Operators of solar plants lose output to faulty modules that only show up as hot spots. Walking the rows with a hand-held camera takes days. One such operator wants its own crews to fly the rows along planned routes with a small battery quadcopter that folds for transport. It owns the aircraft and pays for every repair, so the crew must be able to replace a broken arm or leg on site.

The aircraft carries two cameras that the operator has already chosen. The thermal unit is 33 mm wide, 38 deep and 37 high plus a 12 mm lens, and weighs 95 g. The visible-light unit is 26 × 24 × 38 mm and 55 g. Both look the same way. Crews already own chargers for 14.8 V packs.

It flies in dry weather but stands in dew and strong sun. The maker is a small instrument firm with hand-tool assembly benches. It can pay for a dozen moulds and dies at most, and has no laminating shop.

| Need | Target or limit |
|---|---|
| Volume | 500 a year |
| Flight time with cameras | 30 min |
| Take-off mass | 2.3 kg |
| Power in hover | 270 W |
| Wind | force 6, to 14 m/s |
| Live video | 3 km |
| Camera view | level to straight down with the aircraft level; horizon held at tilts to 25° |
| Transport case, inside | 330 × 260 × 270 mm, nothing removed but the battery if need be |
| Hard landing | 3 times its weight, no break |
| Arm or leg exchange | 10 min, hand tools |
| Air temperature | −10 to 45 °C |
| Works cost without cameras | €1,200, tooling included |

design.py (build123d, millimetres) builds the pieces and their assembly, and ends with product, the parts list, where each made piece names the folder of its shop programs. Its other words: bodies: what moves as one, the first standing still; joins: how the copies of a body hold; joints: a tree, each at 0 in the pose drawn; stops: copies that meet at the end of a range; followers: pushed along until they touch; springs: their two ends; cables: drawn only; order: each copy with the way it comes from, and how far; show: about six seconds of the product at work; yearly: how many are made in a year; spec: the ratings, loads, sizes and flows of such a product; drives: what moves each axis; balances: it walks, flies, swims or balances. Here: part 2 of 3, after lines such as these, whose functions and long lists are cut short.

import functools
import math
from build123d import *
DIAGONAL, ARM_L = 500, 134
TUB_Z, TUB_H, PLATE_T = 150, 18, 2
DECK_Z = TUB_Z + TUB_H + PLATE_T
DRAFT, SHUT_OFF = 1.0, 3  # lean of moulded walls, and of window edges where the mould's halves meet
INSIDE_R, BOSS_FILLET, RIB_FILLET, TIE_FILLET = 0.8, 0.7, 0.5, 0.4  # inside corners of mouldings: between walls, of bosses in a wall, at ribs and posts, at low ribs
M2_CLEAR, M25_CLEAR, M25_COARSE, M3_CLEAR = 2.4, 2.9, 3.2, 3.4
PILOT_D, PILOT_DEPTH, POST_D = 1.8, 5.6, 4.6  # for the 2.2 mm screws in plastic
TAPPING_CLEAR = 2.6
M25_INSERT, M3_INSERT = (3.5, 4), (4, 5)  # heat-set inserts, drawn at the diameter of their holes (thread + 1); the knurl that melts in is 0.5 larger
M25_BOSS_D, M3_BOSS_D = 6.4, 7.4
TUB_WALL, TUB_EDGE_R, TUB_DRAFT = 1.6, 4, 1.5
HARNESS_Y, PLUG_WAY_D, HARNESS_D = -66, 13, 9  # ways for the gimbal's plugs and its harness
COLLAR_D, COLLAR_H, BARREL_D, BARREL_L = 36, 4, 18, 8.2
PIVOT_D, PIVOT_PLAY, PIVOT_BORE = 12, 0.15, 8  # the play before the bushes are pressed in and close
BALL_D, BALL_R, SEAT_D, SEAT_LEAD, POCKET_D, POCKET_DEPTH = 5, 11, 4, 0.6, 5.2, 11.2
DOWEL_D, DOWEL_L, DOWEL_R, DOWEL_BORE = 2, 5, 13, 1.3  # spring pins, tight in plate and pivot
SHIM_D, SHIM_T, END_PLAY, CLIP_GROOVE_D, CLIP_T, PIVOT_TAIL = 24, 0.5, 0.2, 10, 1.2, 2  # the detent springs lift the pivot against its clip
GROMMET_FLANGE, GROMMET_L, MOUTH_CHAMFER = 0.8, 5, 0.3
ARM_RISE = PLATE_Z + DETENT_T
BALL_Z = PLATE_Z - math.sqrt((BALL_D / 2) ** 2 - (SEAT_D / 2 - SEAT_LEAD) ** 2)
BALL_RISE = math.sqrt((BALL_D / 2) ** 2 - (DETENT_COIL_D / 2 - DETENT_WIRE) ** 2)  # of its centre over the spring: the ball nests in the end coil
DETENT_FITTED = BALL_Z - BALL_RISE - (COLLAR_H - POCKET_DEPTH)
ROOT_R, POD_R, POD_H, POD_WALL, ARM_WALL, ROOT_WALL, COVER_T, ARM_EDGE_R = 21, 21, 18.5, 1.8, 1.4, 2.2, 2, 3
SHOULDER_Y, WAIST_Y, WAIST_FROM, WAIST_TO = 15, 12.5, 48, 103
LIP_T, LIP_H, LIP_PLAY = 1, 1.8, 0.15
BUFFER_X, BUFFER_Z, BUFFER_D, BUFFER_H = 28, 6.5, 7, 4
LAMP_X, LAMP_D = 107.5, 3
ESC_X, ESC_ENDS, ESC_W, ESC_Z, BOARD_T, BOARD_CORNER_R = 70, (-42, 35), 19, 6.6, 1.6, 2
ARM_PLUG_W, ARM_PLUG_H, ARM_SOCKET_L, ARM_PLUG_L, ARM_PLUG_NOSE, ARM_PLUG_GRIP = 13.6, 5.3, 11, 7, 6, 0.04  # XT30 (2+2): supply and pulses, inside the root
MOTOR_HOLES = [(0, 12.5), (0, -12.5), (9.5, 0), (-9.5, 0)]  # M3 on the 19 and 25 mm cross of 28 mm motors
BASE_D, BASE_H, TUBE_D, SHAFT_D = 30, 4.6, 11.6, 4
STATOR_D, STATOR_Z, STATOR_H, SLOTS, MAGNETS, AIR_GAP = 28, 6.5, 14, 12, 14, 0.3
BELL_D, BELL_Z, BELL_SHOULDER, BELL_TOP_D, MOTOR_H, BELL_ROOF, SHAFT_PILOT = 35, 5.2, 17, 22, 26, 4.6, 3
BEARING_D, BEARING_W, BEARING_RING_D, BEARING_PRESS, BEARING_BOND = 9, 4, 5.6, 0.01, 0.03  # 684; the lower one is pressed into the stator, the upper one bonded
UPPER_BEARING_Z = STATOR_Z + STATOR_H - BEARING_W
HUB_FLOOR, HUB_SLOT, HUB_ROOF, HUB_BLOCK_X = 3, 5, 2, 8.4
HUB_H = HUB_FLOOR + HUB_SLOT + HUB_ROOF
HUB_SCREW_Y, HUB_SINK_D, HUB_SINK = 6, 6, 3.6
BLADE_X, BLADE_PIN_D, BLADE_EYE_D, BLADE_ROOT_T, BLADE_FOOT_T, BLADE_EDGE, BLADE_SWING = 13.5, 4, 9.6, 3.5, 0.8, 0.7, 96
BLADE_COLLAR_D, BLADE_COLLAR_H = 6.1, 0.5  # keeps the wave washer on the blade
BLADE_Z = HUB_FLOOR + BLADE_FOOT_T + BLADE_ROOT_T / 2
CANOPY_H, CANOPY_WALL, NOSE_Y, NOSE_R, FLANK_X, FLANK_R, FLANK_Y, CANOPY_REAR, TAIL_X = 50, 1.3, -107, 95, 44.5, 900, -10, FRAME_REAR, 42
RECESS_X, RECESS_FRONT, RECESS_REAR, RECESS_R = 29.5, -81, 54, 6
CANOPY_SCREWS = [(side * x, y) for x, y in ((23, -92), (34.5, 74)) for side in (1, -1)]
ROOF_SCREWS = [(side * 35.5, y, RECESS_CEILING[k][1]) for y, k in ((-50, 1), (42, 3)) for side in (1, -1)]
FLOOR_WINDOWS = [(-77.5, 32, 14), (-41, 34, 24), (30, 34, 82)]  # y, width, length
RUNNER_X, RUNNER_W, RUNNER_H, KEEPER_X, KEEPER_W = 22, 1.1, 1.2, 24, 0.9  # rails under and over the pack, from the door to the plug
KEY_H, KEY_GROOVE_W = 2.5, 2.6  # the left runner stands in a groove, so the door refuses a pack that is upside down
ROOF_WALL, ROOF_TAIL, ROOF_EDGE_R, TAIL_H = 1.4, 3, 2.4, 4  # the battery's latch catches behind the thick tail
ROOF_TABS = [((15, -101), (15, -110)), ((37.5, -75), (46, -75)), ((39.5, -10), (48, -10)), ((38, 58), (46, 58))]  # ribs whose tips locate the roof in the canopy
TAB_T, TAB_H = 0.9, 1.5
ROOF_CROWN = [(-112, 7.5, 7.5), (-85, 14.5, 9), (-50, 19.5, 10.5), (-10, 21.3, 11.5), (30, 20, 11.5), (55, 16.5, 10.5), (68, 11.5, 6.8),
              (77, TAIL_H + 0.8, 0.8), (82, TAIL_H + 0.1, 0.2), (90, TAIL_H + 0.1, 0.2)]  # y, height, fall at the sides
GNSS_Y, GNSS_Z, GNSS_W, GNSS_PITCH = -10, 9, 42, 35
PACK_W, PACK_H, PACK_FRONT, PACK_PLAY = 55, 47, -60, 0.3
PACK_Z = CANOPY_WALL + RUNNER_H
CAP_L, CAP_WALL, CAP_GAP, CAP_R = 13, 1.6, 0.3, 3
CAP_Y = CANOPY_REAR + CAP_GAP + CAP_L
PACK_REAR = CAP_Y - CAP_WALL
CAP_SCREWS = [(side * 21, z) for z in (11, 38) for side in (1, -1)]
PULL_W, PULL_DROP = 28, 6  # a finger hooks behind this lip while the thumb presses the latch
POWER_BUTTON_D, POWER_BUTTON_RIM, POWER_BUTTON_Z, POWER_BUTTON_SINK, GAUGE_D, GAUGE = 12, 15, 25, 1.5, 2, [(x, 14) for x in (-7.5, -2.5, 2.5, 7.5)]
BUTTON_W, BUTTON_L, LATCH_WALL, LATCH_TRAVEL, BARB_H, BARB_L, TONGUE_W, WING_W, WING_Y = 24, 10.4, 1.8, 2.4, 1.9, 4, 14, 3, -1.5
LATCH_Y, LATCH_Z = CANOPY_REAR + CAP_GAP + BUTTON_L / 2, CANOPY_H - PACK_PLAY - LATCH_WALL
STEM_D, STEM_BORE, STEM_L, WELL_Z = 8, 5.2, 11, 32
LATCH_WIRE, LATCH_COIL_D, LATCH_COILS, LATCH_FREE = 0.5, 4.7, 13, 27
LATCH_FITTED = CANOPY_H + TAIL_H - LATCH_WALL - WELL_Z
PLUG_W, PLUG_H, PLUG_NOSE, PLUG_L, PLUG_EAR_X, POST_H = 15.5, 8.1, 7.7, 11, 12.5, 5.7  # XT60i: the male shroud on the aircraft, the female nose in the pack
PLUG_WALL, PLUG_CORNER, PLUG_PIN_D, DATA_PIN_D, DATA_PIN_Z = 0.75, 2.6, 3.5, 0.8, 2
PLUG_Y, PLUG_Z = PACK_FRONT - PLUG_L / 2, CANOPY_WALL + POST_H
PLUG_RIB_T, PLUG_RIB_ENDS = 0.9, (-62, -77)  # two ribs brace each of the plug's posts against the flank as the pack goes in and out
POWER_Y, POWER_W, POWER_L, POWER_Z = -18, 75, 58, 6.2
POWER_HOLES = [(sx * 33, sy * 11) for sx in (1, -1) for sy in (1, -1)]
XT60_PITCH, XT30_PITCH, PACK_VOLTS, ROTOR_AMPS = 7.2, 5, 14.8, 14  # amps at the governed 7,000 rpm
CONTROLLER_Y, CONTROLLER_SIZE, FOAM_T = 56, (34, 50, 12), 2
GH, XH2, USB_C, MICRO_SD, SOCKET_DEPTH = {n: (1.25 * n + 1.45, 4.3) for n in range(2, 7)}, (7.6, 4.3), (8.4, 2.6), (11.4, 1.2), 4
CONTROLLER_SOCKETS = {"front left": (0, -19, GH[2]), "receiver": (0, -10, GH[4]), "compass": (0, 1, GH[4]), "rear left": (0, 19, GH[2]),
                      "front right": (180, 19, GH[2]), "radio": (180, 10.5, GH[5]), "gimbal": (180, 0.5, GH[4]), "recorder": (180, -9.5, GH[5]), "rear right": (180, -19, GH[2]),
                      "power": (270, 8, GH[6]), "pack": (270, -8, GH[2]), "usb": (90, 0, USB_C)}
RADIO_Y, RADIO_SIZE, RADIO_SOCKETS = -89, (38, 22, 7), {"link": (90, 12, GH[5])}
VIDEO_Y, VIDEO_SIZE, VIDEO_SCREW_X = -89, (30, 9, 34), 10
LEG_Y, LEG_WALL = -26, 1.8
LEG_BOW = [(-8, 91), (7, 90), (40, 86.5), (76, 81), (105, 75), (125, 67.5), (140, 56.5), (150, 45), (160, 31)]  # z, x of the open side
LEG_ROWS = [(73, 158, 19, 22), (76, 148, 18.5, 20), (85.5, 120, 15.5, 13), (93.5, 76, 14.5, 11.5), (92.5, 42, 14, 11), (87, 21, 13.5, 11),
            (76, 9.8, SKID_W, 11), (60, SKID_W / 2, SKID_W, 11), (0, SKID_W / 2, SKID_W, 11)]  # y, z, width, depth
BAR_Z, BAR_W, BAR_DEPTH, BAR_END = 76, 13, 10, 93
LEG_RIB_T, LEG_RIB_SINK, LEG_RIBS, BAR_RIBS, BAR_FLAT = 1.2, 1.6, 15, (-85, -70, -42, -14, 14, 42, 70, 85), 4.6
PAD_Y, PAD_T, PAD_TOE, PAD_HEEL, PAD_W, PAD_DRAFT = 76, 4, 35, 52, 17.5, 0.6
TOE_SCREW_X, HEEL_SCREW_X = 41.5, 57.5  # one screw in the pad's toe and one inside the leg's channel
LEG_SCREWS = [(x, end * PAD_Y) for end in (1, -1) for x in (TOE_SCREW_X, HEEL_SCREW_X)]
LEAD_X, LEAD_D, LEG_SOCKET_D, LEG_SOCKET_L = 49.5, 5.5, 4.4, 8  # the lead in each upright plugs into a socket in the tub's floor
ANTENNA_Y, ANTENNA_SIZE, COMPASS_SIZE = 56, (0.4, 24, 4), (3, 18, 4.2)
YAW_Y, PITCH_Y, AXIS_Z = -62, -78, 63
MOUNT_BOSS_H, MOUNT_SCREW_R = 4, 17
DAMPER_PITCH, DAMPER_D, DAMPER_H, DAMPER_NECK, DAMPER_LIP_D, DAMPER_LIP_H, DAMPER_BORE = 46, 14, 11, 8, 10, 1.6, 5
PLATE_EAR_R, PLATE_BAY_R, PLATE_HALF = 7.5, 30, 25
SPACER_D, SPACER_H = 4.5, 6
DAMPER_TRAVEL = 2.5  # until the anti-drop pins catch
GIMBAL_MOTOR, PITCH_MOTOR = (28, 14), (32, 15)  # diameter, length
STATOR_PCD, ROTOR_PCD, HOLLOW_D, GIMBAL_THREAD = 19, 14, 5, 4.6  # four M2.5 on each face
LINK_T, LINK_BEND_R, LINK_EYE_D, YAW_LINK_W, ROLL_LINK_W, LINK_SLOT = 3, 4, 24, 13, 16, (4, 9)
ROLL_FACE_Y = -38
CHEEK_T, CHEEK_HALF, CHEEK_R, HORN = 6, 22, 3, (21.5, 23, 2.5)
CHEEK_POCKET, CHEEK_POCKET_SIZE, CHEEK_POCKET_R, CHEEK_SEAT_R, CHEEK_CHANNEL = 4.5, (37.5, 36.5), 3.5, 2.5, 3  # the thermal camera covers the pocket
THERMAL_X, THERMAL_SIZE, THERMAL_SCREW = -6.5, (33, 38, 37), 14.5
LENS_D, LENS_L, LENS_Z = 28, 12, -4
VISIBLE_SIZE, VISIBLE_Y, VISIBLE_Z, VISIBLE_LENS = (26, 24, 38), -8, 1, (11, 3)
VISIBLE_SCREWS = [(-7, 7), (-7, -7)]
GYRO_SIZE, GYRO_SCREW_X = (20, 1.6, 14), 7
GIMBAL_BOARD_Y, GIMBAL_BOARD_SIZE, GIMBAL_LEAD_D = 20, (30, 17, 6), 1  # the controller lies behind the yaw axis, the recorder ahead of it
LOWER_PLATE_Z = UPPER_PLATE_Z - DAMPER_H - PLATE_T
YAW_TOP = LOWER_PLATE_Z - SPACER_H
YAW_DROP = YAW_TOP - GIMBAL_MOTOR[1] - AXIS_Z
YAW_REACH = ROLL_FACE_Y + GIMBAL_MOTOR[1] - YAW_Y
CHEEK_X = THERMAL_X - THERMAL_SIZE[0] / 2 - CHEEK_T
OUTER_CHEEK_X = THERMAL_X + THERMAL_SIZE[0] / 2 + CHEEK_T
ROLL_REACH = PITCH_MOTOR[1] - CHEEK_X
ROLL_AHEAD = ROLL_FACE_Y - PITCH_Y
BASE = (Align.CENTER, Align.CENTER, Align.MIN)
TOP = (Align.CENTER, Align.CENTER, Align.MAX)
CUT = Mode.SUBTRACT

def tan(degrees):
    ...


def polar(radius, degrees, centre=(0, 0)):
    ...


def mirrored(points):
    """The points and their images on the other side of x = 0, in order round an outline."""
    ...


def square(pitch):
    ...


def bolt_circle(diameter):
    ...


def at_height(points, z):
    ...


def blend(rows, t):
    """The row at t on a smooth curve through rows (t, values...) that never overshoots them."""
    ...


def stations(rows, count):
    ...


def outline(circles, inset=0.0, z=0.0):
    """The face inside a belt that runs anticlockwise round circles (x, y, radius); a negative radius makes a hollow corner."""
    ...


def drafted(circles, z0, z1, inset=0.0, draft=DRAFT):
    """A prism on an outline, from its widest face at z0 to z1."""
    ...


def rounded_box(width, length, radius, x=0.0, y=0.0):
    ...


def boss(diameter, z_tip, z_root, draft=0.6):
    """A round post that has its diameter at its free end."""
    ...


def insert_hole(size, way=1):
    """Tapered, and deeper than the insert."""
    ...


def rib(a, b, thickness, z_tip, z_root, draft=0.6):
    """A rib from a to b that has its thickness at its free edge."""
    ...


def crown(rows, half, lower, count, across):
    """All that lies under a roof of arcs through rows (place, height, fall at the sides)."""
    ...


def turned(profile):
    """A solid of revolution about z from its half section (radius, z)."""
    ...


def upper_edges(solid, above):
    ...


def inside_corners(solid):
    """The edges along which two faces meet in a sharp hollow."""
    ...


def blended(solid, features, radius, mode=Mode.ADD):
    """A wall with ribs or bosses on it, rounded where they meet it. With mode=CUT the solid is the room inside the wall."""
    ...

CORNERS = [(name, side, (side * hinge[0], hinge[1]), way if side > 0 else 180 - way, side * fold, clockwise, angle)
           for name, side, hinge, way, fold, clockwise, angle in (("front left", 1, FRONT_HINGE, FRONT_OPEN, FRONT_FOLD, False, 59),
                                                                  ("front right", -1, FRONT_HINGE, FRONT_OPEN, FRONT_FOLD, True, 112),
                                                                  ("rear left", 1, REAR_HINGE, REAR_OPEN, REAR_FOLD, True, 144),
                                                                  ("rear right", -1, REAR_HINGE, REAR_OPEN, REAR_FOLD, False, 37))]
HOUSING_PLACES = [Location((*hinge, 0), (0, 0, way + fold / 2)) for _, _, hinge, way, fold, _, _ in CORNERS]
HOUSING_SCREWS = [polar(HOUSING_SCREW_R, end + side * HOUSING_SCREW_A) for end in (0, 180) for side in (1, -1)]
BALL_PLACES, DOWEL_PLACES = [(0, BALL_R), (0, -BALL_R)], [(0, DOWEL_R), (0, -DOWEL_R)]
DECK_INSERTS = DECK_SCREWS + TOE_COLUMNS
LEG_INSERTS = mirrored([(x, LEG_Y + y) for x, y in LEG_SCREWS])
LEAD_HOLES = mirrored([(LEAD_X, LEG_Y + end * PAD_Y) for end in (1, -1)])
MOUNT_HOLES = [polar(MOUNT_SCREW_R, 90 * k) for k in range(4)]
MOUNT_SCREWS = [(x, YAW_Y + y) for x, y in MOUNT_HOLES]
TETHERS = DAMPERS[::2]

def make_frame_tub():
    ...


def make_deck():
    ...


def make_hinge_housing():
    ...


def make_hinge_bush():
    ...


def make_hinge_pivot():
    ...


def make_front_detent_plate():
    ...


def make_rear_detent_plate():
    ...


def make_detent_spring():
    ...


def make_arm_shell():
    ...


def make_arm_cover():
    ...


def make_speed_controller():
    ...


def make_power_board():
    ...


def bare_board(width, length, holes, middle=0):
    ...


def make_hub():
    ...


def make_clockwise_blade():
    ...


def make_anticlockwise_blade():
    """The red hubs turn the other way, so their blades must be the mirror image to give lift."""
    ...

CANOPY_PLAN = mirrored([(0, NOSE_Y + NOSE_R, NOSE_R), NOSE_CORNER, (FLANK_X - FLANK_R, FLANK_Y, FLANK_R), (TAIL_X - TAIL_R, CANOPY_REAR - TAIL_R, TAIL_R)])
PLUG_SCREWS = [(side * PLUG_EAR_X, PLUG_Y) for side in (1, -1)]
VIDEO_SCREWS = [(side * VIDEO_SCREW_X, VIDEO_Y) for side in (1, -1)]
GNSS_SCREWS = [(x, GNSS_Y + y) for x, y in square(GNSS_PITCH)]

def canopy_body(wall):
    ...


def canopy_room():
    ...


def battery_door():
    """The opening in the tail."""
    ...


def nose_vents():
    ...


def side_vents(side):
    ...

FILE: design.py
def make_canopy():
    root = CANOPY_WALL / 2
    with BuildPart() as walls:
        add(canopy_body(0))
        add(canopy_room(), mode=CUT)
        add(battery_door(), mode=CUT)
    with BuildPart() as inside:
        with Locations(*CANOPY_SCREWS):
            add(boss(M25_BOSS_D, M25_INSERT[1] + 2, root))
        with Locations(*PLUG_SCREWS, *VIDEO_SCREWS):
            add(boss(POST_D, PLUG_Z, root))
        for side in (1, -1):
            add([rib((side * PLUG_EAR_X, PLUG_Y), (side * (RECESS_X - root), y), PLUG_RIB_T, PLUG_Z, root) for y in PLUG_RIB_ENDS])
        fillet(inside_corners(inside.part), BOSS_FILLET)
        for x, top in ((RUNNER_X, PACK_Z + KEY_H), (-RUNNER_X, PACK_Z)):
            add(rib((x, PACK_FRONT), (x, CANOPY_REAR - 4), RUNNER_W, top, root))
    with BuildPart() as part:
        add(blended(walls.part, inside.part, RIB_FILLET))
        add([*nose_vents(), *side_vents(1), *side_vents(-1)], mode=CUT)
        with Locations(*CANOPY_SCREWS):
            add(insert_hole(M25_INSERT), mode=CUT)
        with at_height(PLUG_SCREWS + VIDEO_SCREWS, PLUG_Z):
            Cylinder(PILOT_D / 2, PILOT_DEPTH, align=TOP, mode=CUT)
        for x, top in ((RUNNER_X, PACK_Z + KEY_H), (-RUNNER_X, PACK_Z)):
            add(rib((x, PACK_FRONT), (x, CANOPY_REAR - 4), RUNNER_W, top, root))
        with Locations(*ROOF_SCREWS):
            Cylinder(TAPPING_CLEAR / 2, CANOPY_WALL, align=BASE, mode=CUT)
        for y, width, length in FLOOR_WINDOWS:
            extrude(outline(rounded_box(width, length, 5, y=y)), CANOPY_WALL, dir=(0, 0, 1), mode=CUT)
    return part.part


@functools.cache
def roof_body(wall):
    """The roof's outer solid, or with a wall the room under it; it reaches below the rim."""
    plan = [(x, y - (ROOF_TAIL / ROOF_WALL - 1) * wall * (y > RECESS_REAR), r) for x, y, r in CANOPY_PLAN]
    with BuildPart() as part:
        add(drafted(plan, -10, 30, wall - 10 * tan(DRAFT)))
        add(crown(ROOF_CROWN, FLANK_X + 2, wall, 28, "x"), mode=Mode.INTERSECT)
        fillet(upper_edges(part.part, -5), ROOF_EDGE_R - wall)
    return part.part


def make_canopy_roof():
    ceiling = lambda x, y: (row := blend(ROOF_CROWN, y))[1] - row[2] * (x / (FLANK_X + 2)) ** 2 - ROOF_WALL
    posts = [(x, y, z + CANOPY_WALL - CANOPY_H) for x, y, z in ROOF_SCREWS] + [(x, y, GNSS_Z) for x, y in GNSS_SCREWS]
    tab_ribs = [rib((side * a[0], a[1]), (side * b[0], b[1]), TAB_T, -TAB_H, 25, 0.5) for a, b in ROOF_TABS for side in (1, -1)]
    keepers = [rib((x, PACK_FRONT), (x, CANOPY_REAR), KEEPER_W, -TAB_H, 25, 0.5) for x in (KEEPER_X, -KEEPER_X)]
    bosses = [Pos(x, y) * boss(POST_D, tip, 25) for x, y, tip in posts]
    room = blended(split(roof_body(ROOF_WALL), Plane.XY.offset(-TAB_H / 2)), [*tab_ribs, *keepers, *bosses], RIB_FILLET, CUT)
    with BuildPart() as below_rim:
        add([*tab_ribs, *bosses])
        extrude(outline(CANOPY_PLAN, CANOPY_WALL + LIP_PLAY), -CANOPY_H, dir=(0, 0, 1), mode=Mode.INTERSECT)
    with BuildPart() as part:
        add(roof_body(0))
        split(bisect_by=Plane.XY)
        add(room, mode=CUT)
        add(below_rim.part)
        add([Pos(x, y) * boss(PILOT_D, tip, ceiling(x, y) - 0.4, -0.5) for x, y, tip in posts], mode=CUT)
    return part.part


# ================================================================ battery
def cap_body(wall):
    """Lies on its back: x across, y up the canopy, z forward."""
    top, foot = TAIL_X - CAP_R, TAIL_X - CAP_R - CANOPY_H * tan(DRAFT)
    with BuildPart() as part:
        add(drafted(mirrored([(foot, CAP_GAP + CAP_R, CAP_R), (top, CANOPY_H + TAIL_H - CAP_R, CAP_R)]), CAP_L, wall, wall))
        fillet(part.edges().group_by(Axis.Z)[0], CAP_R - 0.6 - wall)
    return part.part


def button_notch():
    return drafted(rounded_box(BUTTON_W + 0.6, 20, 0.5, y=CANOPY_H + TAIL_H + 6), CAP_L - BUTTON_L - 0.3, CAP_L + 1, draft=-SHUT_OFF)


def finger_notch():
    """The room for a fingertip ahead of the pull lip."""
    return drafted(rounded_box(PULL_W + 1, 80, 0.5, y=CAP_GAP + CAP_R - 40), CAP_WALL, CAP_L + 1, draft=-SHUT_OFF)


def make_battery_cap():
    with BuildPart() as part:
        add(cap_body(0))
        add(cap_body(CAP_WALL), mode=CUT)
        add([button_notch(), finger_notch()], mode=CUT)
        add(drafted(rounded_box(PULL_W, 2 * PULL_DROP, 3), CAP_WALL, 0))
        with Locations((0, POWER_BUTTON_Z)):
            Cylinder(POWER_BUTTON_D / 2 + 0.3, CAP_WALL, align=BASE, mode=CUT)
        with Locations(*GAUGE):
            Cylinder(GAUGE_D / 2 + 0.3, CAP_WALL, align=BASE, mode=CUT)
        with Locations(*CAP_SCREWS):
            Cylinder(M25_CLEAR / 2, CAP_WALL, align=BASE, mode=CUT)
    return part.part


BUTTON_H = CANOPY_H + TAIL_H - LATCH_Z


def make_battery_latch():
    barb = CANOPY_REAR - ROOF_TAIL - 0.3 - LATCH_Y
    with BuildPart() as part:
        add(drafted(rounded_box(BUTTON_W, BUTTON_L, 1), 0, BUTTON_H))
        chamfer(part.edges().group_by(Axis.Z)[-1], 0.4)
        add(drafted(rounded_box(BUTTON_W + 2 * WING_W, BUTTON_L / 2, 1, y=WING_Y), 0, BUTTON_H - CAP_WALL - 0.15))
        with BuildSketch(Plane.YZ):
            Polygon((barb - BARB_L, 0), (0, 0), (0, LATCH_WALL), (barb, LATCH_WALL), (barb - 0.04, LATCH_WALL + BARB_H), (barb - 0.7, LATCH_WALL + BARB_H),
                    (barb - BARB_L, LATCH_WALL - 0.4), align=None)
        extrude(amount=TONGUE_W / 2, both=True)
        add(boss(STEM_D, 0, -STEM_L, -0.5))
        add(boss(STEM_BORE, BUTTON_H - LATCH_WALL, -STEM_L, 0.5), mode=CUT)
        for side in (1, -1):
            add(drafted(rounded_box(5, BUTTON_L - 2 * LATCH_WALL, 1, side * (BUTTON_W / 2 - LATCH_WALL - 2.5)), 0, BUTTON_H - LATCH_WALL), mode=CUT)
            add(drafted(rounded_box(5, BUTTON_L / 2 - 2.8, 0.5, side * (BUTTON_W / 2 + WING_W - 3.9), WING_Y), 0, BUTTON_H - CAP_WALL - LATCH_WALL), mode=CUT)
    return part.part


def make_latch_spring():
    return ring(LATCH_COIL_D, LATCH_COIL_D - 2 * LATCH_WIRE, LATCH_FITTED)


# ================================================================ leg
def bow(z):
    return blend(LEG_BOW, z)[1]


def leg_stations(count):
    """Along the loop: a point on its open side, the way across it, its width and its depth."""
    rows = [*LEG_ROWS, *[(-y, *rest) for y, *rest in LEG_ROWS[-2::-1]]]
    run = [sum(math.dist(a[:2], b[:2]) for a, b in zip(rows[:k], rows[1:k + 1])) for k in range(len(rows))]
    rows = [(t, *row) for t, row in zip(run, rows)]
    for t, y, z, width, depth in stations(rows, count):
        ahead, behind = blend(rows, t + 4), blend(rows, t - 4)
        across = Vector(0, behind[2] - ahead[2], ahead[1] - behind[1]).normalized()
        yield Vector(bow(z), y, z), across, width, depth


def arch(centre, across, width, depth):
    """The leg's section: round toward +x, and reaching past the open side."""
    half = [(1.01, -2), (0.96, 0.75 * depth), (0.72, 1.225 * depth)]
    points = [centre + across * (side * u * width / 2) + Vector(h, 0, 0) for side, order in ((-1, half), (1, half[::-1])) for u, h in order]
    return Wire([Edge.make_bezier(*points), Edge.make_line(points[-1], points[0])])


@functools.cache
def leg_loop(wall):
    sections = []
    for centre, across, width, depth in leg_stations(72):
        slope = bow(centre.Z + 0.5) - bow(centre.Z - 0.5)
        sections.append(arch(centre, across + Vector(slope * across.Z, 0, 0), width - 2 * wall, depth - wall * math.hypot(1, slope)))
    return Solid.make_loft(sections)


def leg_inboard(shift=0.0):
    """All that lies inboard of the leg's open side."""
    points = [(x + shift, -150, z) for z, x in stations(LEG_BOW, 21)]
    rest = Wire.make_polygon([points[-1], (0, -150, points[-1][2]), (0, -150, points[0][2]), points[0]], close=False)
    return Solid.extrude(Face(Wire([Edge.make_spline(points), *rest.edges()])), (0, 300, 0))


def bar_pocket(y0, y1, grow=0.0):
    """One cell of the crossbar's channel."""
    floor, width = BAR_DEPTH - LEG_WALL + grow, BAR_W - 2 * LEG_WALL + 2 * grow
    plane = Plane((bow(BAR_Z), (y0 + y1) / 2, BAR_Z), x_dir=(0, 1, 0), z_dir=(1, 0, 0))
    levels = [(-3, 0, width), (floor - 3.4, 0.3, width - 1), (floor, 0.5, BAR_FLAT + grow)]
    return Solid.make_loft([Wire.make_rect(y1 - y0 - LEG_RIB_T - shorter, w, plane.offset(h)) for h, shorter, w in levels], ruled=True)


def pad_underside(x):
    return TUB_Z - PAD_T - (abs(x) - TOE_SCREW_X) * tan(PAD_DRAFT)


def make_leg():
    with BuildPart() as pad_layer:
        with Locations(Location((TOE_SCREW_X, 0, TUB_Z - PAD_T), (0, PAD_DRAFT, 0))):
            Box(200, 300, 30, align=BASE)
    with BuildPart() as room:
        add(blended(leg_loop(LEG_WALL), pad_layer.part, INSIDE_R, CUT))
        add([Plane(centre, x_dir=across, z_dir=(1, 0, 0)) * rib((-width, 0), (width, 0), LEG_RIB_T, LEG_RIB_SINK, depth + 2)
             for centre, across, width, depth in list(leg_stations(LEG_RIBS + 3))[2:-2]], mode=CUT)
    with BuildPart() as pads:
        for end in (1, -1):
            toe = [(PAD_TOE + 3, -PAD_W / 2 + 3.3, 3), (PAD_HEEL, -PAD_W / 2 + 1, 1), (PAD_HEEL, PAD_W / 2 - 1, 1), (PAD_TOE + 3, PAD_W / 2 - 3.3, 3)]
            extrude(outline([(x, y + end * PAD_Y, r) for x, y, r in toe], z=TUB_Z + 1), -3 * PAD_T, dir=(0, 0, 1))
        add(pad_layer.part, mode=Mode.INTERSECT)
    with BuildPart() as part:
        add(leg_loop(0))
        extrude(Face(arch(Vector(bow(BAR_Z), -BAR_END, BAR_Z), Vector(0, 0, 1), BAR_W, BAR_DEPTH)), 2 * BAR_END, dir=(0, 1, 0))
        add(leg_inboard(), mode=CUT)
        add(room.part, mode=CUT)
        add([bar_pocket(a, b) for a, b in zip(BAR_RIBS, BAR_RIBS[1:])], mode=CUT)
        add(pads.part)
        split(bisect_by=Plane.XY.offset(TUB_Z), keep=Keep.BOTTOM)
        with at_height(LEG_SCREWS, TUB_Z):
            Cylinder(M3_CLEAR / 2, PAD_T + 0.5, align=TOP, mode=CUT)
        with at_height([(LEAD_X, PAD_Y), (LEAD_X, -PAD_Y)], TUB_Z):
            Cylinder(LEAD_D / 2, PAD_T + 0.5, align=TOP, mode=CUT)
        fillet([edge for edge in inside_corners(part.part) if edge.length > 2 * LEG_RIB_T and edge.center().Z < TUB_Z - 2 * PAD_T], RIB_FILLET)
    return part.part


# ================================================================ gimbal
def damper_plate(holes, hole_d):
    ears = square(DAMPER_PITCH)
    bays = [polar(PLATE_HALF + PLATE_BAY_R, 90 * k) for k in (1, 2, 3, 0)]
    with BuildPart() as part:
        with BuildSketch():
            add(outline([circle for ear, bay in zip(ears, bays) for circle in ((*ear, PLATE_EAR_R), (*bay, -PLATE_BAY_R))]))
            with Locations(*ears):
                Circle(DAMPER_NECK / 2, mode=CUT)
            with Locations(*holes):
                Circle(M25_CLEAR / 2, mode=CUT)
            Circle(hole_d / 2, mode=CUT)
        extrude(amount=PLATE_T)
    return part.part


def make_upper_damper_plate():
    return damper_plate(MOUNT_HOLES, 22)


def make_lower_damper_plate():
    return damper_plate(bolt_circle(STATOR_PCD), HARNESS_D)


def link_leg(eye_d, width, length, pcd, slot):
    """One flat leg of a gimbal link: an eye for a motor's face, and a strap along +y up to the bend."""
    with BuildSketch() as leg:
        Circle(eye_d / 2)
        Rectangle(width, length, align=(Align.CENTER, Align.MIN))
        fillet([v for v in leg.vertices() if abs(abs(v.X) - width / 2) < 0.01 and v.Y < length - 1], 8)
        Circle(HOLLOW_D / 2, mode=CUT)
        with Locations(*bolt_circle(pcd)):
            Circle(M25_CLEAR / 2, mode=CUT)
        if slot:
            with Locations((0, length - 9 - LINK_SLOT[1] / 2)):
                SlotCenterToCenter(LINK_SLOT[1] - LINK_SLOT[0], LINK_SLOT[0], rotation=90, mode=CUT)
    return leg.sketch


def link_legs(width, reach, drop, motor):
    return link_leg(LINK_EYE_D, width, reach - LINK_BEND_R, ROTOR_PCD, True), link_leg(motor[0], width, drop - LINK_T - LINK_BEND_R, STATOR_PCD, motor is GIMBAL_MOTOR)


def gimbal_link(width, reach, drop, motor):
    """An angle from one motor's rotor (on z = 0) to the next motor's stator (on y = reach)."""
    first, second = link_legs(width, reach, drop, motor)
    with BuildPart() as part:
        extrude(first, -LINK_T, dir=(0, 0, 1))
        extrude(Plane((0, reach, -drop), x_dir=(1, 0, 0), z_dir=(0, -1, 0)) * second, LINK_T, dir=(0, 1, 0))
        with BuildSketch(Plane.YZ):
            with Locations((reach - LINK_BEND_R, -LINK_T - LINK_BEND_R)):
                Circle(LINK_BEND_R + LINK_T)
                Circle(LINK_BEND_R, mode=CUT)
                Rectangle(20, 20, align=Align.MIN, mode=Mode.INTERSECT)
        extrude(amount=width / 2, both=True)
    return part.part


YAW_LINK = (YAW_LINK_W, YAW_REACH, YAW_DROP, GIMBAL_MOTOR)
ROLL_LINK = (ROLL_LINK_W, ROLL_REACH, ROLL_AHEAD, PITCH_MOTOR)


def make_yaw_link():
    return gimbal_link(*YAW_LINK)


def make_roll_link():
    return gimbal_link(*ROLL_LINK)


def cheek_plan(back):
    """back: the way, along x, in which the cameras' backs and the horn lie."""
    c = CHEEK_HALF - CHEEK_R
    circles = [(c, -c, CHEEK_R), HORN, (HORN[0] - 10, CHEEK_HALF + 6, -6), (-c, c, CHEEK_R), (-c, -c, CHEEK_R)]
    return [(back * x, y, r) for x, y, r in circles[::back]]


def cheek_pocket():
    """It leaves a seat for the thermal camera in each corner."""
    with BuildSketch() as pocket:
        Rectangle(*CHEEK_POCKET_SIZE)
        with Locations(*square(2 * CHEEK_HALF)):
            RectangleRounded(*[2 * (CHEEK_HALF - THERMAL_SCREW + CHEEK_SEAT_R)] * 2, CHEEK_SEAT_R, mode=CUT)
        fillet([v for v in pocket.vertices() if max(abs(v.X), abs(v.Y)) > THERMAL_SCREW + CHEEK_SEAT_R], CHEEK_POCKET_R)
    return pocket.sketch


def cheek(back, pocket_holes, camera_holes):
    """The pocket faces the thermal camera, takes the screw heads and leads the cable out at the back."""
    with BuildPart() as part:
        extrude(outline(cheek_plan(back)), CHEEK_T, dir=(0, 0, 1))
        extrude(Pos(0, 0, CHEEK_T) * cheek_pocket(), CHEEK_POCKET, dir=(0, 0, -1), mode=CUT)
        with Locations((back * CHEEK_HALF, 0, CHEEK_T)):
            Box(CHEEK_HALF, HOLLOW_D + 2, CHEEK_CHANNEL, align=TOP, mode=CUT)
        Hole(HOLLOW_D / 2)
        with Locations(*pocket_holes):
            Hole(M25_CLEAR / 2)
        with Locations(*camera_holes):
            Hole(M2_CLEAR / 2)
    return part.part


INNER_CHEEK = (1, bolt_circle(ROTOR_PCD), square(2 * THERMAL_SCREW))
OUTER_CHEEK = (-1, [(-y, z) for y, z in VISIBLE_SCREWS], [(-THERMAL_SCREW, side * THERMAL_SCREW) for side in (1, -1)])


def make_inner_cheek():
    return cheek(*INNER_CHEEK)


def make_outer_cheek():
    return cheek(*OUTER_CHEEK)


# ================================================================ bought parts
def ring(outer, inner, height):
    with BuildPart() as part:
        Cylinder(outer / 2, height, align=BASE)
        Cylinder(inner / 2, height, align=BASE, mode=CUT)
    return part.part


def screw(profile, key, key_depth, top):
    with BuildPart() as part:
        add(turned(profile))
        with BuildSketch(Plane.XY.offset(top)):
            RegularPolygon(key / 2, 6, major_radius=False)
        extrude(amount=-key_depth, mode=CUT)
    return part.part


def shank(d, length):
    return [(0, -length), (0.38 * d, -length), (d / 2, 0.12 * d - length)]


def button_screw(d, length):
    """ISO 7380"""
    head, high, key = {2.5: (4.7, 1.4, 1.5), 3: (5.7, 1.65, 2)}[d]
    return screw([*shank(d, length), (d / 2, 0), (head / 2, 0), (head / 2, 0.15 * high), (0.45 * head, 0.4 * high), (0.35 * head, 0.75 * high), (0.21 * head, high), (0, high)], key, 0.7 * high, high)


def cap_screw(d, length):
    """ISO 4762"""
    head, key = {2: (3.8, 1.5), 3: (5.5, 2.5)}[d]
    return screw([*shank(d, length), (d / 2, 0), (head / 2, 0), (head / 2, 0.9 * d), (head / 2 - 0.1 * d, d), (0, d)], key, 0.55 * d, d)


def make_root_screw():
    """ISO 10642 M2.5 x 6"""
    return screw([*shank(2.5, 6), (1.25, -1.55), (2.8, 0), (0, 0)], 1.5, 1.1, 0)


def make_shoulder_screw():
    shoulder, r = HUB_ROOF + HUB_SLOT, BLADE_PIN_D / 2 - 0.015
    return screw([*shank(3, HUB_H), (1.5, -shoulder), (r, -shoulder), (r, 0), (3.25, 0), (3.25, 1), (2.9, 1.3), (0, 1.3)], 2, 1.2, 1.3)


def tapping_screw(length):
    with BuildPart() as part:
        add(turned([(0, -length), (0.2, -length), (1.1, 1.76 - length), (1.1, 0), (2.1, 0), (2.1, 1.06), (1.4, 1.83), (0, 1.83)]))
        with Locations((0, 0, 1.83)):
            Box(2.2, 0.5, 1, align=TOP, mode=CUT)
            Box(0.5, 2.2, 1, align=TOP, mode=CUT)
    return part.part


def insert(size, thread):
    return turned([(thread / 2, 0), (thread / 2, -size[1]), (size[0] / 2, -size[1]), (size[0] / 2, 0)])


def e_clip(groove, outside, thick):
    """DIN 6799, open toward +x"""
    with BuildPart() as part:
        add(ring(outside, groove, thick))
        with BuildSketch():
            Polygon((0, -0.42 * groove), (0.3 * groove, -0.42 * groove), (outside, -0.6 * groove), (outside, 0.6 * groove), (0.3 * groove, 0.42 * groove), (0, 0.42 * groove), align=None)
        extrude(amount=thick, mode=CUT)
    return part.part


def make_ball():
    with BuildPart() as part:
        Sphere(BALL_D / 2)
    return part.part


def make_plate_dowel():
    """ISO 8752 slotted spring pin, drawn as it sits in its holes."""
    r, bore = DOWEL_D / 2, DOWEL_BORE / 2
    return turned([(bore, 0), (r - 0.15, 0), (r, 0.3), (r, DOWEL_L - 0.3), (r - 0.15, DOWEL_L), (bore, DOWEL_L)])


def grommet(hole, length):
    """Its flange lies on z = 0."""
    r = hole / 2
    return turned([(r, 0.6), (r - 0.45, 0.15), (r - 0.45, -length), (r, -length), (r, 0), (r + GROMMET_FLANGE, 0), (r + GROMMET_FLANGE, 0.6)])


def make_arm_socket():
    """Its mouth lies on x = 0."""
    with BuildPart() as part:
        Box(ARM_SOCKET_L, ARM_PLUG_W, ARM_PLUG_H, align=(Align.MIN, Align.CENTER, Align.CENTER))
        Box(2 * ARM_PLUG_NOSE, ARM_PLUG_W - 1.2, ARM_PLUG_H - 1.2, mode=CUT)
    return part.part


def make_arm_plug():
    with BuildPart() as part:
        Box(2 * ARM_PLUG_NOSE - 0.4, ARM_PLUG_W - 1.2, ARM_PLUG_H - 1.2 + ARM_PLUG_GRIP)
        chamfer(part.edges().group_by(Axis.X)[-1], 0.4)
        Box(ARM_PLUG_L, ARM_PLUG_W, ARM_PLUG_H, align=(Align.MAX, Align.CENTER, Align.CENTER))
    return part.part


def make_leg_socket():
    """Its flange lies on z = 0."""
    r = LEG_SOCKET_D / 2
    return turned([(0, 2.5 - LEG_SOCKET_L), (1.2, 2.5 - LEG_SOCKET_L), (1.2, -LEG_SOCKET_L), (r - 0.3, -LEG_SOCKET_L), (r, 0.3 - LEG_SOCKET_L), (r, 0), (r + 0.7, 0), (r + 0.7, 1),
                   (1.5, 1), (1.5, 3), (0, 3)])


def make_status_lamp():
    with BuildPart() as part:
        Cylinder(LAMP_D / 2, 5.2, align=BASE)
        fillet(part.edges().group_by(Axis.Z)[-1], 1.4)
        Cylinder(1.9, 1, align=BASE)
        with Locations((1.25, 0), (-1.25, 0)):
            Box(0.5, 0.5, 4, align=TOP)
    return part.part


def make_buffer():
    with BuildPart() as part:
        Cone(BUFFER_D / 2, BUFFER_D / 2 - 0.8, BUFFER_H, align=BASE)
        fillet(part.edges().group_by(Axis.Z)[-1], 1.6)
    return part.part


def make_motor_stator():
    with BuildPart() as part:
        Cylinder(BASE_D / 2, BASE_H, align=BASE)
        Cylinder(TUBE_D / 2, STATOR_Z + STATOR_H, align=BASE)
        with BuildSketch(Plane.XY.offset(STATOR_Z)):
            Circle(STATOR_D / 2)
            with PolarLocations(STATOR_D / 2, SLOTS):
                Rectangle(STATOR_D / 2 - 1, 1.2, mode=CUT)
        extrude(amount=STATOR_H)
        Cylinder(BEARING_D / 2 - 0.7, MOTOR_H, align=BASE, mode=CUT)
        Cylinder((BEARING_D - BEARING_PRESS) / 2, BEARING_W, align=BASE, mode=CUT)
        with Locations((0, 0, UPPER_BEARING_Z + BEARING_W)):
            CounterSinkHole((BEARING_D + BEARING_BOND) / 2, BEARING_D / 2 + 0.4, BEARING_W, 90)
        with Locations(*MOTOR_HOLES):
            Cylinder(1.5, BASE_H, align=BASE, mode=CUT)
    return part.part


def make_motor_bell():
    bore, roof, seat = STATOR_D / 2 + AIR_GAP, MOTOR_H - BELL_ROOF, STATOR_Z + STATOR_H
    with BuildPart() as part:
        with BuildSketch(Plane.XZ):
            with BuildLine():
                Polyline((BELL_TOP_D / 2, MOTOR_H), (0, MOTOR_H), (0, seat), (BEARING_RING_D / 2, seat), (BEARING_RING_D / 2, roof), (bore, roof),
                         (bore, BELL_Z), (BELL_D / 2, BELL_Z), (BELL_D / 2, BELL_SHOULDER))
                TangentArc((BELL_D / 2, BELL_SHOULDER), (BELL_TOP_D / 2, MOTOR_H), tangent=(0, 1))
            make_face()
        revolve(axis=Axis.Z)
        with BuildSketch(Plane.XY.offset(BELL_Z)):
            with PolarLocations(bore, MAGNETS):
                Rectangle(3, 1.2)
        extrude(amount=STATOR_H, mode=CUT)
        add(turned([(0, -1.7), (SHAFT_D / 2, -1.7), (SHAFT_D / 2, -0.65), (1.6, -0.65), (1.6, 0), (SHAFT_D / 2, 0), (SHAFT_D / 2, MOTOR_H + SHAFT_PILOT - 0.3),
                    (SHAFT_D / 2 - 0.3, MOTOR_H + SHAFT_PILOT), (0, MOTOR_H + SHAFT_PILOT)]))
        with Locations((0, HUB_SCREW_Y, MOTOR_H), (0, -HUB_SCREW_Y, MOTOR_H)):
            Cylinder(1.5, BELL_ROOF, align=TOP, mode=CUT)
    return part.part

def gimbal_stator(size):
    d, length = size
    with BuildPart() as part:
        Cylinder(d / 2, length / 2, align=BASE)
        chamfer(part.edges().group_by(Axis.Z)[0], 0.5)
        Cylinder(d / 2 - 2.5, length - GIMBAL_THREAD - 0.3, align=BASE)
        Cylinder(HOLLOW_D / 2 + 1.53, length, align=BASE, mode=CUT)
        with Locations(*bolt_circle(STATOR_PCD)):
            Cylinder(1.25, GIMBAL_THREAD, align=BASE, mode=CUT)
    return part.part


def gimbal_rotor(size):
    d, length = size
    roof = length - GIMBAL_THREAD
    with BuildPart() as part:
        add(turned([(HOLLOW_D / 2, 1), (HOLLOW_D / 2 + 1.5, 1), (HOLLOW_D / 2 + 1.5, roof), (d / 2 - 2.2, roof), (d / 2 - 2.2, length / 2 + 0.3), (d / 2, length / 2 + 0.3),
                    (d / 2, length - 0.8), (d / 2 - 0.8, length), (HOLLOW_D / 2, length)]))
        with at_height(bolt_circle(ROTOR_PCD), length):
            Cylinder(1.25, GIMBAL_THREAD - 0.6, align=TOP, mode=CUT)
    return part.part


def make_damper():
    neck, top, lip, ball = DAMPER_NECK / 2, DAMPER_H + PLATE_T, DAMPER_LIP_D / 2, DAMPER_D / 2
    with BuildPart() as part:
        with BuildSketch(Plane.XZ):
            with BuildLine():
                Polyline((lip + 0.5, DAMPER_H), (neck, DAMPER_H), (neck, top), (lip, top), (neck, top + DAMPER_LIP_H), (DAMPER_BORE / 2, top + DAMPER_LIP_H),
                         (DAMPER_BORE / 2, DAMPER_H - 1.5))
                ThreePointArc((DAMPER_BORE / 2, DAMPER_H - 1.5), (ball - 1.8, DAMPER_H / 2), (DAMPER_BORE / 2, 1.5))
                Polyline((DAMPER_BORE / 2, 1.5), (DAMPER_BORE / 2, -PLATE_T - DAMPER_LIP_H), (neck, -PLATE_T - DAMPER_LIP_H), (lip, -PLATE_T), (neck, -PLATE_T), (neck, 0), (lip + 0.5, 0))
                ThreePointArc((lip + 0.5, 0), (ball, DAMPER_H / 2), (lip + 0.5, DAMPER_H))
            make_face()
        revolve(axis=Axis.Z)
    return part.part


def make_anti_drop_pin():
    head = LOWER_PLATE_Z - DAMPER_LIP_H - DAMPER_TRAVEL - TUB_Z
    return turned([(0, head - 1.6), (4.6, head - 1.6), (5, head - 1.2), (5, head), (1.75, head), (1.75, 0), (1.25, 0), (1.25, 3.7), (1, 4), (0, 4)])


def lens(diameter, length):
    """Along z from the camera's face: barrel, front ring and domed glass."""
    r = diameter / 2
    return turned([(0, 0), (0.88 * r, 0), (0.88 * r, 0.4 * length), (r, 0.4 * length), (r, length - 0.6), (r - 0.6, length), (0.72 * r, length), (0.66 * r, length - 1.2),
                   (0.55 * r, length - 1.2), (0.52 * r, length - 1.9), (0.3 * r, length - 1.3), (0, length - 1.1)])


def make_thermal_camera():
    width, depth, _ = THERMAL_SIZE
    with BuildPart() as part:
        Box(*THERMAL_SIZE)
        chamfer(part.edges().filter_by(Axis.X), 1.5)
        with Locations(Plane((0, -depth / 2, LENS_Z), z_dir=(0, -1, 0))):
            add(lens(LENS_D, LENS_L))
        with Locations(*[(side * (width / 2 - 2.5), y, z) for side in (1, -1) for y, z in square(2 * THERMAL_SCREW)]):
            Cylinder(1, 5, rotation=(0, 90, 0), mode=CUT)
        with Locations(*[(side * GYRO_SCREW_X, depth / 2 - 2.5, 0) for side in (1, -1)]):
            Cylinder(1, 5, rotation=(90, 0, 0), mode=CUT)
    return part.part


def make_visible_camera():
    width, depth, _ = VISIBLE_SIZE
    with BuildPart() as part:
        Box(*VISIBLE_SIZE)
        fillet(part.edges(), 1)
        with Locations(Plane((0, -depth / 2, -1), z_dir=(0, -1, 0))):
            add(lens(*VISIBLE_LENS))
        with Locations(*[(2 - width / 2, y - VISIBLE_Y, z - VISIBLE_Z) for y, z in VISIBLE_SCREWS]):
            Cylinder(1.25, 4, rotation=(0, 90, 0), mode=CUT)
    return part.part


def make_gyro_module():
    with BuildPart() as part:
        Box(*GYRO_SIZE, align=(Align.CENTER, Align.MIN, Align.CENTER))
        Box(4, GYRO_SIZE[1] + 1, 4, align=(Align.CENTER, Align.MIN, Align.CENTER))
        with Locations((GYRO_SCREW_X, 0), (-GYRO_SCREW_X, 0)):
            Cylinder(M2_CLEAR / 2, 10, rotation=(90, 0, 0), mode=CUT)
    return part.part


def socket_mouth(size, socket):
    """Its place on a unit; x points out of the socket."""
    facing, along, _ = socket
    return Rot(0, 0, facing) * Pos(size[facing % 180 // 90] / 2, along, size[2] / 2)


def module(size, sockets):
    """A cased electronic unit with sockets in its sides."""
    width, length, height = size
    with BuildPart() as part:
        with BuildSketch():
            RectangleRounded(width, length, 1)
        extrude(amount=height)
        chamfer(part.edges().group_by(Axis.Z)[-1], 0.4)
        for socket in sockets.values():
            with Locations(socket_mouth(size, socket)):
                Box(2 * SOCKET_DEPTH, *socket[2], mode=CUT)
    return part.part


def make_foam_pad():
    with BuildPart() as part:
        with BuildSketch():
            RectangleRounded(CONTROLLER_SIZE[0] - 4, CONTROLLER_SIZE[1] - 4, 3)
        extrude(amount=FOAM_T)
    return part.part


def make_satellite_receiver():
    with BuildPart() as part:
        add(bare_board(GNSS_W, GNSS_W, square(GNSS_PITCH)))
        Box(25, 25, BOARD_T + 4.5, align=BASE)  # ceramic patch on the board's copper shield
        Box(17, 22, 2.6, align=TOP)
    return part.part


def make_video_transmitter():
    width, depth, height = VIDEO_SIZE
    with BuildPart() as part:
        with Locations((0, -4 - depth / 2)):
            Box(width, depth, height, align=BASE)
        with Locations((0, -4 - depth)):
            with GridLocations(3.6, 0, 8, 1):
                Box(2.2, 7, height, align=BASE, mode=CUT)
        Box(width, 8, PLATE_T, align=BASE)
        with Locations((VIDEO_SCREW_X, 0), (-VIDEO_SCREW_X, 0)):
            Hole(TAPPING_CLEAR / 2)
    return part.part


def leg_strip(size):
    """An antenna or the compass: it sticks to the floor of a cell in the crossbar, which lies on x = 0."""
    with BuildPart() as part:
        Box(*size, align=(Align.MAX, Align.CENTER, Align.CENTER))
    return part.part


def xt60_body(inset, length):
    """The XT60's outline with its two cut corners, along +y from y = 0."""
    w, h, c = PLUG_W / 2 - inset, PLUG_H / 2 - inset, PLUG_CORNER - 0.6 * inset
    return Solid.extrude(Face(Wire.make_polygon([(x, 0, z) for x, z in ((-w, -h), (w - c, -h), (w, c - h), (w, h - c), (w - c, h), (-w, h))])), (0, length, 0))


def xt60_pins(play, length):
    pins = [(XT60_PITCH / 2, 0, PLUG_PIN_D), (-XT60_PITCH / 2, 0, PLUG_PIN_D), (0, DATA_PIN_Z, DATA_PIN_D)]
    return [Solid.make_cylinder(d / 2 + play, length, Plane((x, 0, z), z_dir=(0, 1, 0))) for x, z, d in pins]


def make_battery_plug():
    with BuildPart() as part:
        Box(PLUG_W, PLUG_L, PLUG_H, align=BASE)
        with BuildSketch():
            SlotCenterToCenter(2 * PLUG_EAR_X, 7)
            with Locations((PLUG_EAR_X, 0), (-PLUG_EAR_X, 0)):
                Circle(TAPPING_CLEAR / 2, mode=CUT)
        extrude(amount=PLATE_T)
        with Locations((0, PLUG_L / 2, PLUG_H / 2)):
            add(xt60_body(0, PLUG_NOSE))
            add(xt60_body(PLUG_WALL, PLUG_NOSE), mode=CUT)
            add(xt60_pins(0, PLUG_NOSE - 1.5))
    return part.part


def make_battery_pack():
    with BuildPart() as nose:
        add(xt60_body(PLUG_WALL + 0.1, PLUG_NOSE + 1))
        chamfer(nose.edges().group_by(Axis.Y)[0], 0.6)
        add(xt60_pins(0.05, PLUG_NOSE - 1), mode=CUT)
    with BuildPart() as part:
        with Locations((0, (PACK_FRONT + PACK_REAR) / 2, PACK_Z)):
            Box(PACK_W, PACK_REAR - PACK_FRONT, PACK_H, align=BASE)
        fillet(part.edges().filter_by(Axis.Y), 2)
        chamfer(part.edges().group_by(Axis.Y)[0], 1.5)
        with Locations((0, PACK_FRONT, PLUG_Z + PLUG_H / 2)):
            add(xt60_body(-0.9, PLUG_NOSE + 0.5), mode=CUT)
            add(nose.part)
        with Locations((RUNNER_X, PACK_FRONT, PACK_Z + KEY_H)):
            Box(KEY_GROOVE_W, 2 * (CANOPY_REAR - PACK_FRONT), 2 * KEY_H, align=TOP, mode=CUT)
        with Locations((0, PACK_REAR, LATCH_Z - LATCH_TRAVEL)):
            Box(BUTTON_W + 2 * WING_W + 0.8, 40, 10, align=BASE, mode=CUT)
        with Locations((0, LATCH_Y, WELL_Z)):
            Cylinder(STEM_D / 2 + 0.1, 20, align=BASE, mode=CUT)
        with Locations(*[(x, PACK_REAR - 2.5, z) for x, z in CAP_SCREWS]):
            Cylinder(1.25, 5, rotation=(90, 0, 0), mode=CUT)
        with Locations((0, PACK_REAR, POWER_BUTTON_Z)):
            Cylinder(POWER_BUTTON_RIM / 2, 2 * POWER_BUTTON_SINK, rotation=(90, 0, 0), mode=CUT)
        with Locations(*[(x, PACK_REAR, z) for x, z in GAUGE]):
            Cylinder(GAUGE_D / 2, 2 * CAP_WALL, rotation=(90, 0, 0))
    return part.part


def make_power_button():
    with BuildPart() as part:
        Cylinder(POWER_BUTTON_D / 2, POWER_BUTTON_SINK + CAP_WALL, align=BASE)
        chamfer(part.edges().group_by(Axis.Z)[-1], 0.5)
        Cylinder(POWER_BUTTON_RIM / 2, POWER_BUTTON_SINK, align=BASE)
    return part.part


# ================================================================ places
def frame_of(origin, x_dir, z_dir):
    return Plane(origin, x_dir=x_dir, z_dir=z_dir).location


def heads(points, z, parent=Pos()):
    """Screws that go in downward, their heads bearing at z."""
    return [parent * Pos(x, y, z) for x, y in points]


def heads_below(points, z, parent=Pos()):
    return [place * Rot(180, 0, 0) for place in heads(points, z, parent)]


ON_DECK, ON_ROOF, UNDER_TUB = Pos(0, 0, DECK_Z), Pos(0, 0, DECK_Z + CANOPY_H), Pos(0, 0, TUB_Z)
HOUSINGS = [ON_DECK * place for place in HOUSING_PLACES]
ARMS = [Location((*hinge, DECK_Z + ARM_RISE), (0, 0, way)) for _, _, hinge, way, _, _, _ in CORNERS]
MOTORS = [arm * Pos(ARM_L, 0, COVER_T) for arm in ARMS]
ROTORS = [Location(motor.position, (0, 0, corner[6])) for motor, corner in zip(MOTORS, CORNERS)]
HUBS = [rotor * Pos(0, 0, MOTOR_H) for rotor in ROTORS]
BLADES = [hub * Rot(0, 0, end) * Pos(BLADE_X, 0, BLADE_Z) for hub in HUBS for end in (0, 180)]
CLOCKWISE = [corner[5] for corner in CORNERS]
BALLS = [place for housing in HOUSINGS for place in heads(BALL_PLACES, BALL_Z, housing)]
BEARINGS = [motor * Pos(0, 0, z) for motor in MOTORS for z in (0, UPPER_BEARING_Z)]
LEGS = [Location((0, LEG_Y, 0), (0, 0, turn)) for turn in (0, 180)]
# Rear left: the compass, 150 mm from the pack's axis. Front left and front right: the radio's antennas. Rear right: the video antenna.
COMPASS, *ANTENNAS = [leg * Pos(bow(BAR_Z) + BAR_DEPTH - LEG_WALL, end * ANTENNA_Y, BAR_Z) for leg in LEGS for end in (1, -1)]
BUFFERS = [ARMS[k] * frame_of((BUFFER_X, -side * (SHOULDER_Y - (BUFFER_Z - COVER_T) * tan(DRAFT)), BUFFER_Z), (1, 0, 0), (0, -side, tan(DRAFT))) for k, side in ((0, 1), (1, -1))]
CAP = frame_of((0, CAP_Y, DECK_Z), (1, 0, 0), (0, -1, 0))
LATCH = ON_DECK * Pos(0, LATCH_Y, LATCH_Z)
POWER = UNDER_TUB * Pos(0, POWER_Y, POWER_Z)
CONTROLLER, RADIO = UNDER_TUB * Pos(0, CONTROLLER_Y, TUB_WALL + FOAM_T), UNDER_TUB * Pos(0, RADIO_Y, TUB_WALL)
GIMBAL_BOARD, RECORDER = [Pos(0, YAW_Y + end * GIMBAL_BOARD_Y, LOWER_PLATE_Z + PLATE_T) for end in (1, -1)]
YAW_MOTOR = frame_of((0, YAW_Y, YAW_TOP), (1, 0, 0), (0, 0, -1))
YAW_LINK_AT = Pos(0, YAW_Y, YAW_TOP - GIMBAL_MOTOR[1])
ROLL_MOTOR = frame_of((0, YAW_Y + YAW_REACH, AXIS_Z), (1, 0, 0), (0, -1, 0))
ROLL_LINK_AT = frame_of((0, ROLL_FACE_Y, AXIS_Z), (0, 0, -1), (0, 1, 0))
PITCH_MOTOR_AT = frame_of((-ROLL_REACH, PITCH_Y, AXIS_Z), (0, 1, 0), (1, 0, 0))
INNER_CHEEK_AT = frame_of((CHEEK_X, PITCH_Y, AXIS_Z), (0, 1, 0), (1, 0, 0))
OUTER_CHEEK_AT = frame_of((OUTER_CHEEK_X, PITCH_Y, AXIS_Z), (0, -1, 0), (-1, 0, 0))
THERMAL = Pos(THERMAL_X, PITCH_Y, AXIS_Z)
VISIBLE = Pos(OUTER_CHEEK_X + VISIBLE_SIZE[0] / 2, PITCH_Y + VISIBLE_Y, AXIS_Z + VISIBLE_Z)
GYRO = THERMAL * Pos(0, THERMAL_SIZE[1] / 2, 0)
LINK_SCREWS = [place for link, motor in ((YAW_LINK_AT, ROLL_MOTOR), (ROLL_LINK_AT, PITCH_MOTOR_AT))
               for place in heads_below(bolt_circle(ROTOR_PCD), -LINK_T, link) + heads_below(bolt_circle(STATOR_PCD), -LINK_T, motor)]
LINK_GROMMETS = [at * Pos(0, 0, -LINK_T) * Rot(180, 0, 0) for at in (YAW_LINK_AT, ROLL_MOTOR, ROLL_LINK_AT, PITCH_MOTOR_AT)]
LINK_GROMMETS += heads([(0, 0)], CHEEK_T - CHEEK_POCKET, INNER_CHEEK_AT)
CHEEK_SCREWS = heads(INNER_CHEEK[1], CHEEK_T - CHEEK_POCKET, INNER_CHEEK_AT) + heads(OUTER_CHEEK[1], CHEEK_T - CHEEK_POCKET, OUTER_CHEEK_AT)

if __name__ == "__main__":
    housing, bush, pivot, ball, detent_spring = make_hinge_housing(), make_hinge_bush(), make_hinge_pivot(), make_ball(), make_detent_spring()
    front_plate, rear_plate, dowel = make_front_detent_plate(), make_rear_detent_plate(), make_plate_dowel()
    shim, pivot_clip, arm_socket, arm_plug = ring(SHIM_D, PIVOT_D + 0.1, SHIM_T), e_clip(CLIP_GROOVE_D, 20, CLIP_T), make_arm_socket(), make_arm_plug()
    shell, cover, esc, lamp, buffer = make_arm_shell(), make_arm_cover(), make_speed_controller(), make_status_lamp(), make_buffer()
    stator, bell, shaft_clip = make_motor_stator(), make_motor_bell(), e_clip(3.2, 7, 0.6)
    inner_ring, outer_ring = ring(BEARING_RING_D, SHAFT_D, BEARING_W), ring(BEARING_D, BEARING_RING_D + 0.1, BEARING_W)
    hub, clockwise_blade, anticlockwise_blade, shoulder_screw = make_hub(), make_clockwise_blade(), make_anticlockwise_blade(), make_shoulder_screw()
    blade_wave, leg_socket = ring(9, BLADE_COLLAR_D + 0.1, HUB_SLOT - BLADE_FOOT_T - BLADE_ROOT_T), make_leg_socket()
    leg, antenna, damper, anti_drop, spacer = make_leg(), leg_strip(ANTENNA_SIZE), make_damper(), make_anti_drop_pin(), ring(SPACER_D, 2.6, SPACER_H)
    small_stator, small_rotor = gimbal_stator(GIMBAL_MOTOR), gimbal_rotor(GIMBAL_MOTOR)
    m25x5, m25x6, m25x12, m3x6, leg_screw = button_screw(2.5, 5), button_screw(2.5, 6), button_screw(2.5, 12), button_screw(3, 6), button_screw(3, 10)
    m2x6, m2x10, m3x10, root_screw = cap_screw(2, 6), cap_screw(2, 10), cap_screw(3, 10), make_root_screw()
    tapping, long_tapping = tapping_screw(6.5), tapping_screw(9.5)
    pivot_grommet, link_grommet = grommet(PIVOT_BORE, GROMMET_L), grommet(HOLLOW_D, LINK_T)
    m25_insert, m3_insert = insert(M25_INSERT, 2.5), insert(M3_INSERT, 3)
    assembly = Compound(children=[
        UNDER_TUB * make_frame_tub(),  # Frame tub-1
        Pos(0, 0, DECK_Z - PLATE_T) * make_deck(),  # Deck-1
        *[place * m25_insert for place in heads(DECK_INSERTS, TUB_H, UNDER_TUB)],  # Deck insert
        *[place * m25_insert for place in heads_below(MOUNT_SCREWS, TUB_Z - MOUNT_BOSS_H) + heads_below(TETHERS, TUB_Z)],  # Gimbal insert
        *[place * m3_insert for place in heads_below(LEG_INSERTS, TUB_Z)],  # Leg insert
        *[place * m25x6 for place in heads(DECK_INSERTS, DECK_Z)],  # Deck screw
        *[place * leg for place in LEGS],  # Leg
        *[Location((x, y, pad_underside(x)), (180, 0, 0)) * leg_screw for x, y in LEG_INSERTS],  # Leg screw
        *[place * leg_socket for place in heads(LEAD_HOLES, TUB_WALL, UNDER_TUB)],  # Leg socket
        *[place * antenna for place in ANTENNAS],  # Antenna
        COMPASS * leg_strip(COMPASS_SIZE),  # Compass-1
        POWER * make_power_board(),  # Power board-1
        *[place * tapping for place in heads(POWER_HOLES, BOARD_T, POWER)],  # Power board screw
        UNDER_TUB * Pos(0, CONTROLLER_Y, TUB_WALL) * make_foam_pad(),  # Foam pad-1
        CONTROLLER * module(CONTROLLER_SIZE, CONTROLLER_SOCKETS),  # Flight controller-1
        RADIO * module(RADIO_SIZE, RADIO_SOCKETS),  # Control radio-1
        ON_DECK * make_canopy(),  # Canopy-1
        *[place * m25_insert for place in heads_below(CANOPY_SCREWS, DECK_Z)],  # Canopy insert
        *[place * m25x6 for place in heads_below(CANOPY_SCREWS, DECK_Z - PLATE_T)],  # Canopy screw
        ON_ROOF * make_canopy_roof(),  # Canopy roof-1
        *[ON_DECK * Location(place, (180, 0, 0)) * long_tapping for place in ROOF_SCREWS],  # Roof screw
        ON_ROOF * Pos(0, GNSS_Y, GNSS_Z - BOARD_T) * make_satellite_receiver(),  # Satellite receiver-1
        *[place * tapping for place in heads_below(GNSS_SCREWS, GNSS_Z - BOARD_T, ON_ROOF)],  # Receiver screw
        ON_DECK * Pos(0, VIDEO_Y, PLUG_Z) * make_video_transmitter(),  # Video transmitter-1
        ON_DECK * Pos(0, PLUG_Y, PLUG_Z) * make_battery_plug(),  # Battery plug-1
        *[place * tapping for place in heads(PLUG_SCREWS + VIDEO_SCREWS, PLUG_Z + PLATE_T, ON_DECK)],  # Nose screw
        ON_DECK * make_battery_pack(),  # Battery pack-1
        ON_DECK * Location((0, PACK_REAR - POWER_BUTTON_SINK, POWER_BUTTON_Z), (-90, 0, 0)) * make_power_button(),  # Power button-1
        CAP * make_battery_cap(),  # Battery cap-1
        *[place * m25x6 for place in heads_below(CAP_SCREWS, 0, CAP)],  # Cap screw
        LATCH * make_battery_latch(),  # Battery latch-1
        ON_DECK * Pos(0, LATCH_Y, WELL_Z) * make_latch_spring(),  # Latch spring-1
        *[place * housing for place in HOUSINGS],  # Hinge housing
        *[place * m25x6 for at in HOUSINGS for place in heads_below(HOUSING_SCREWS, -PLATE_T, at)],  # Housing screw
        *[at * place * bush for at in HOUSINGS for place in (Pos(0, 0, COLLAR_H), Pos(0, 0, -BARREL_L) * Rot(180, 0, 0))],  # Hinge bush
        *[place * Pos(0, 0, -BALL_RISE - DETENT_FITTED) * detent_spring for place in BALLS],  # Detent spring
        *[place * ball for place in BALLS],  # Detent ball
        *[arm * pivot for arm in ARMS],  # Hinge pivot
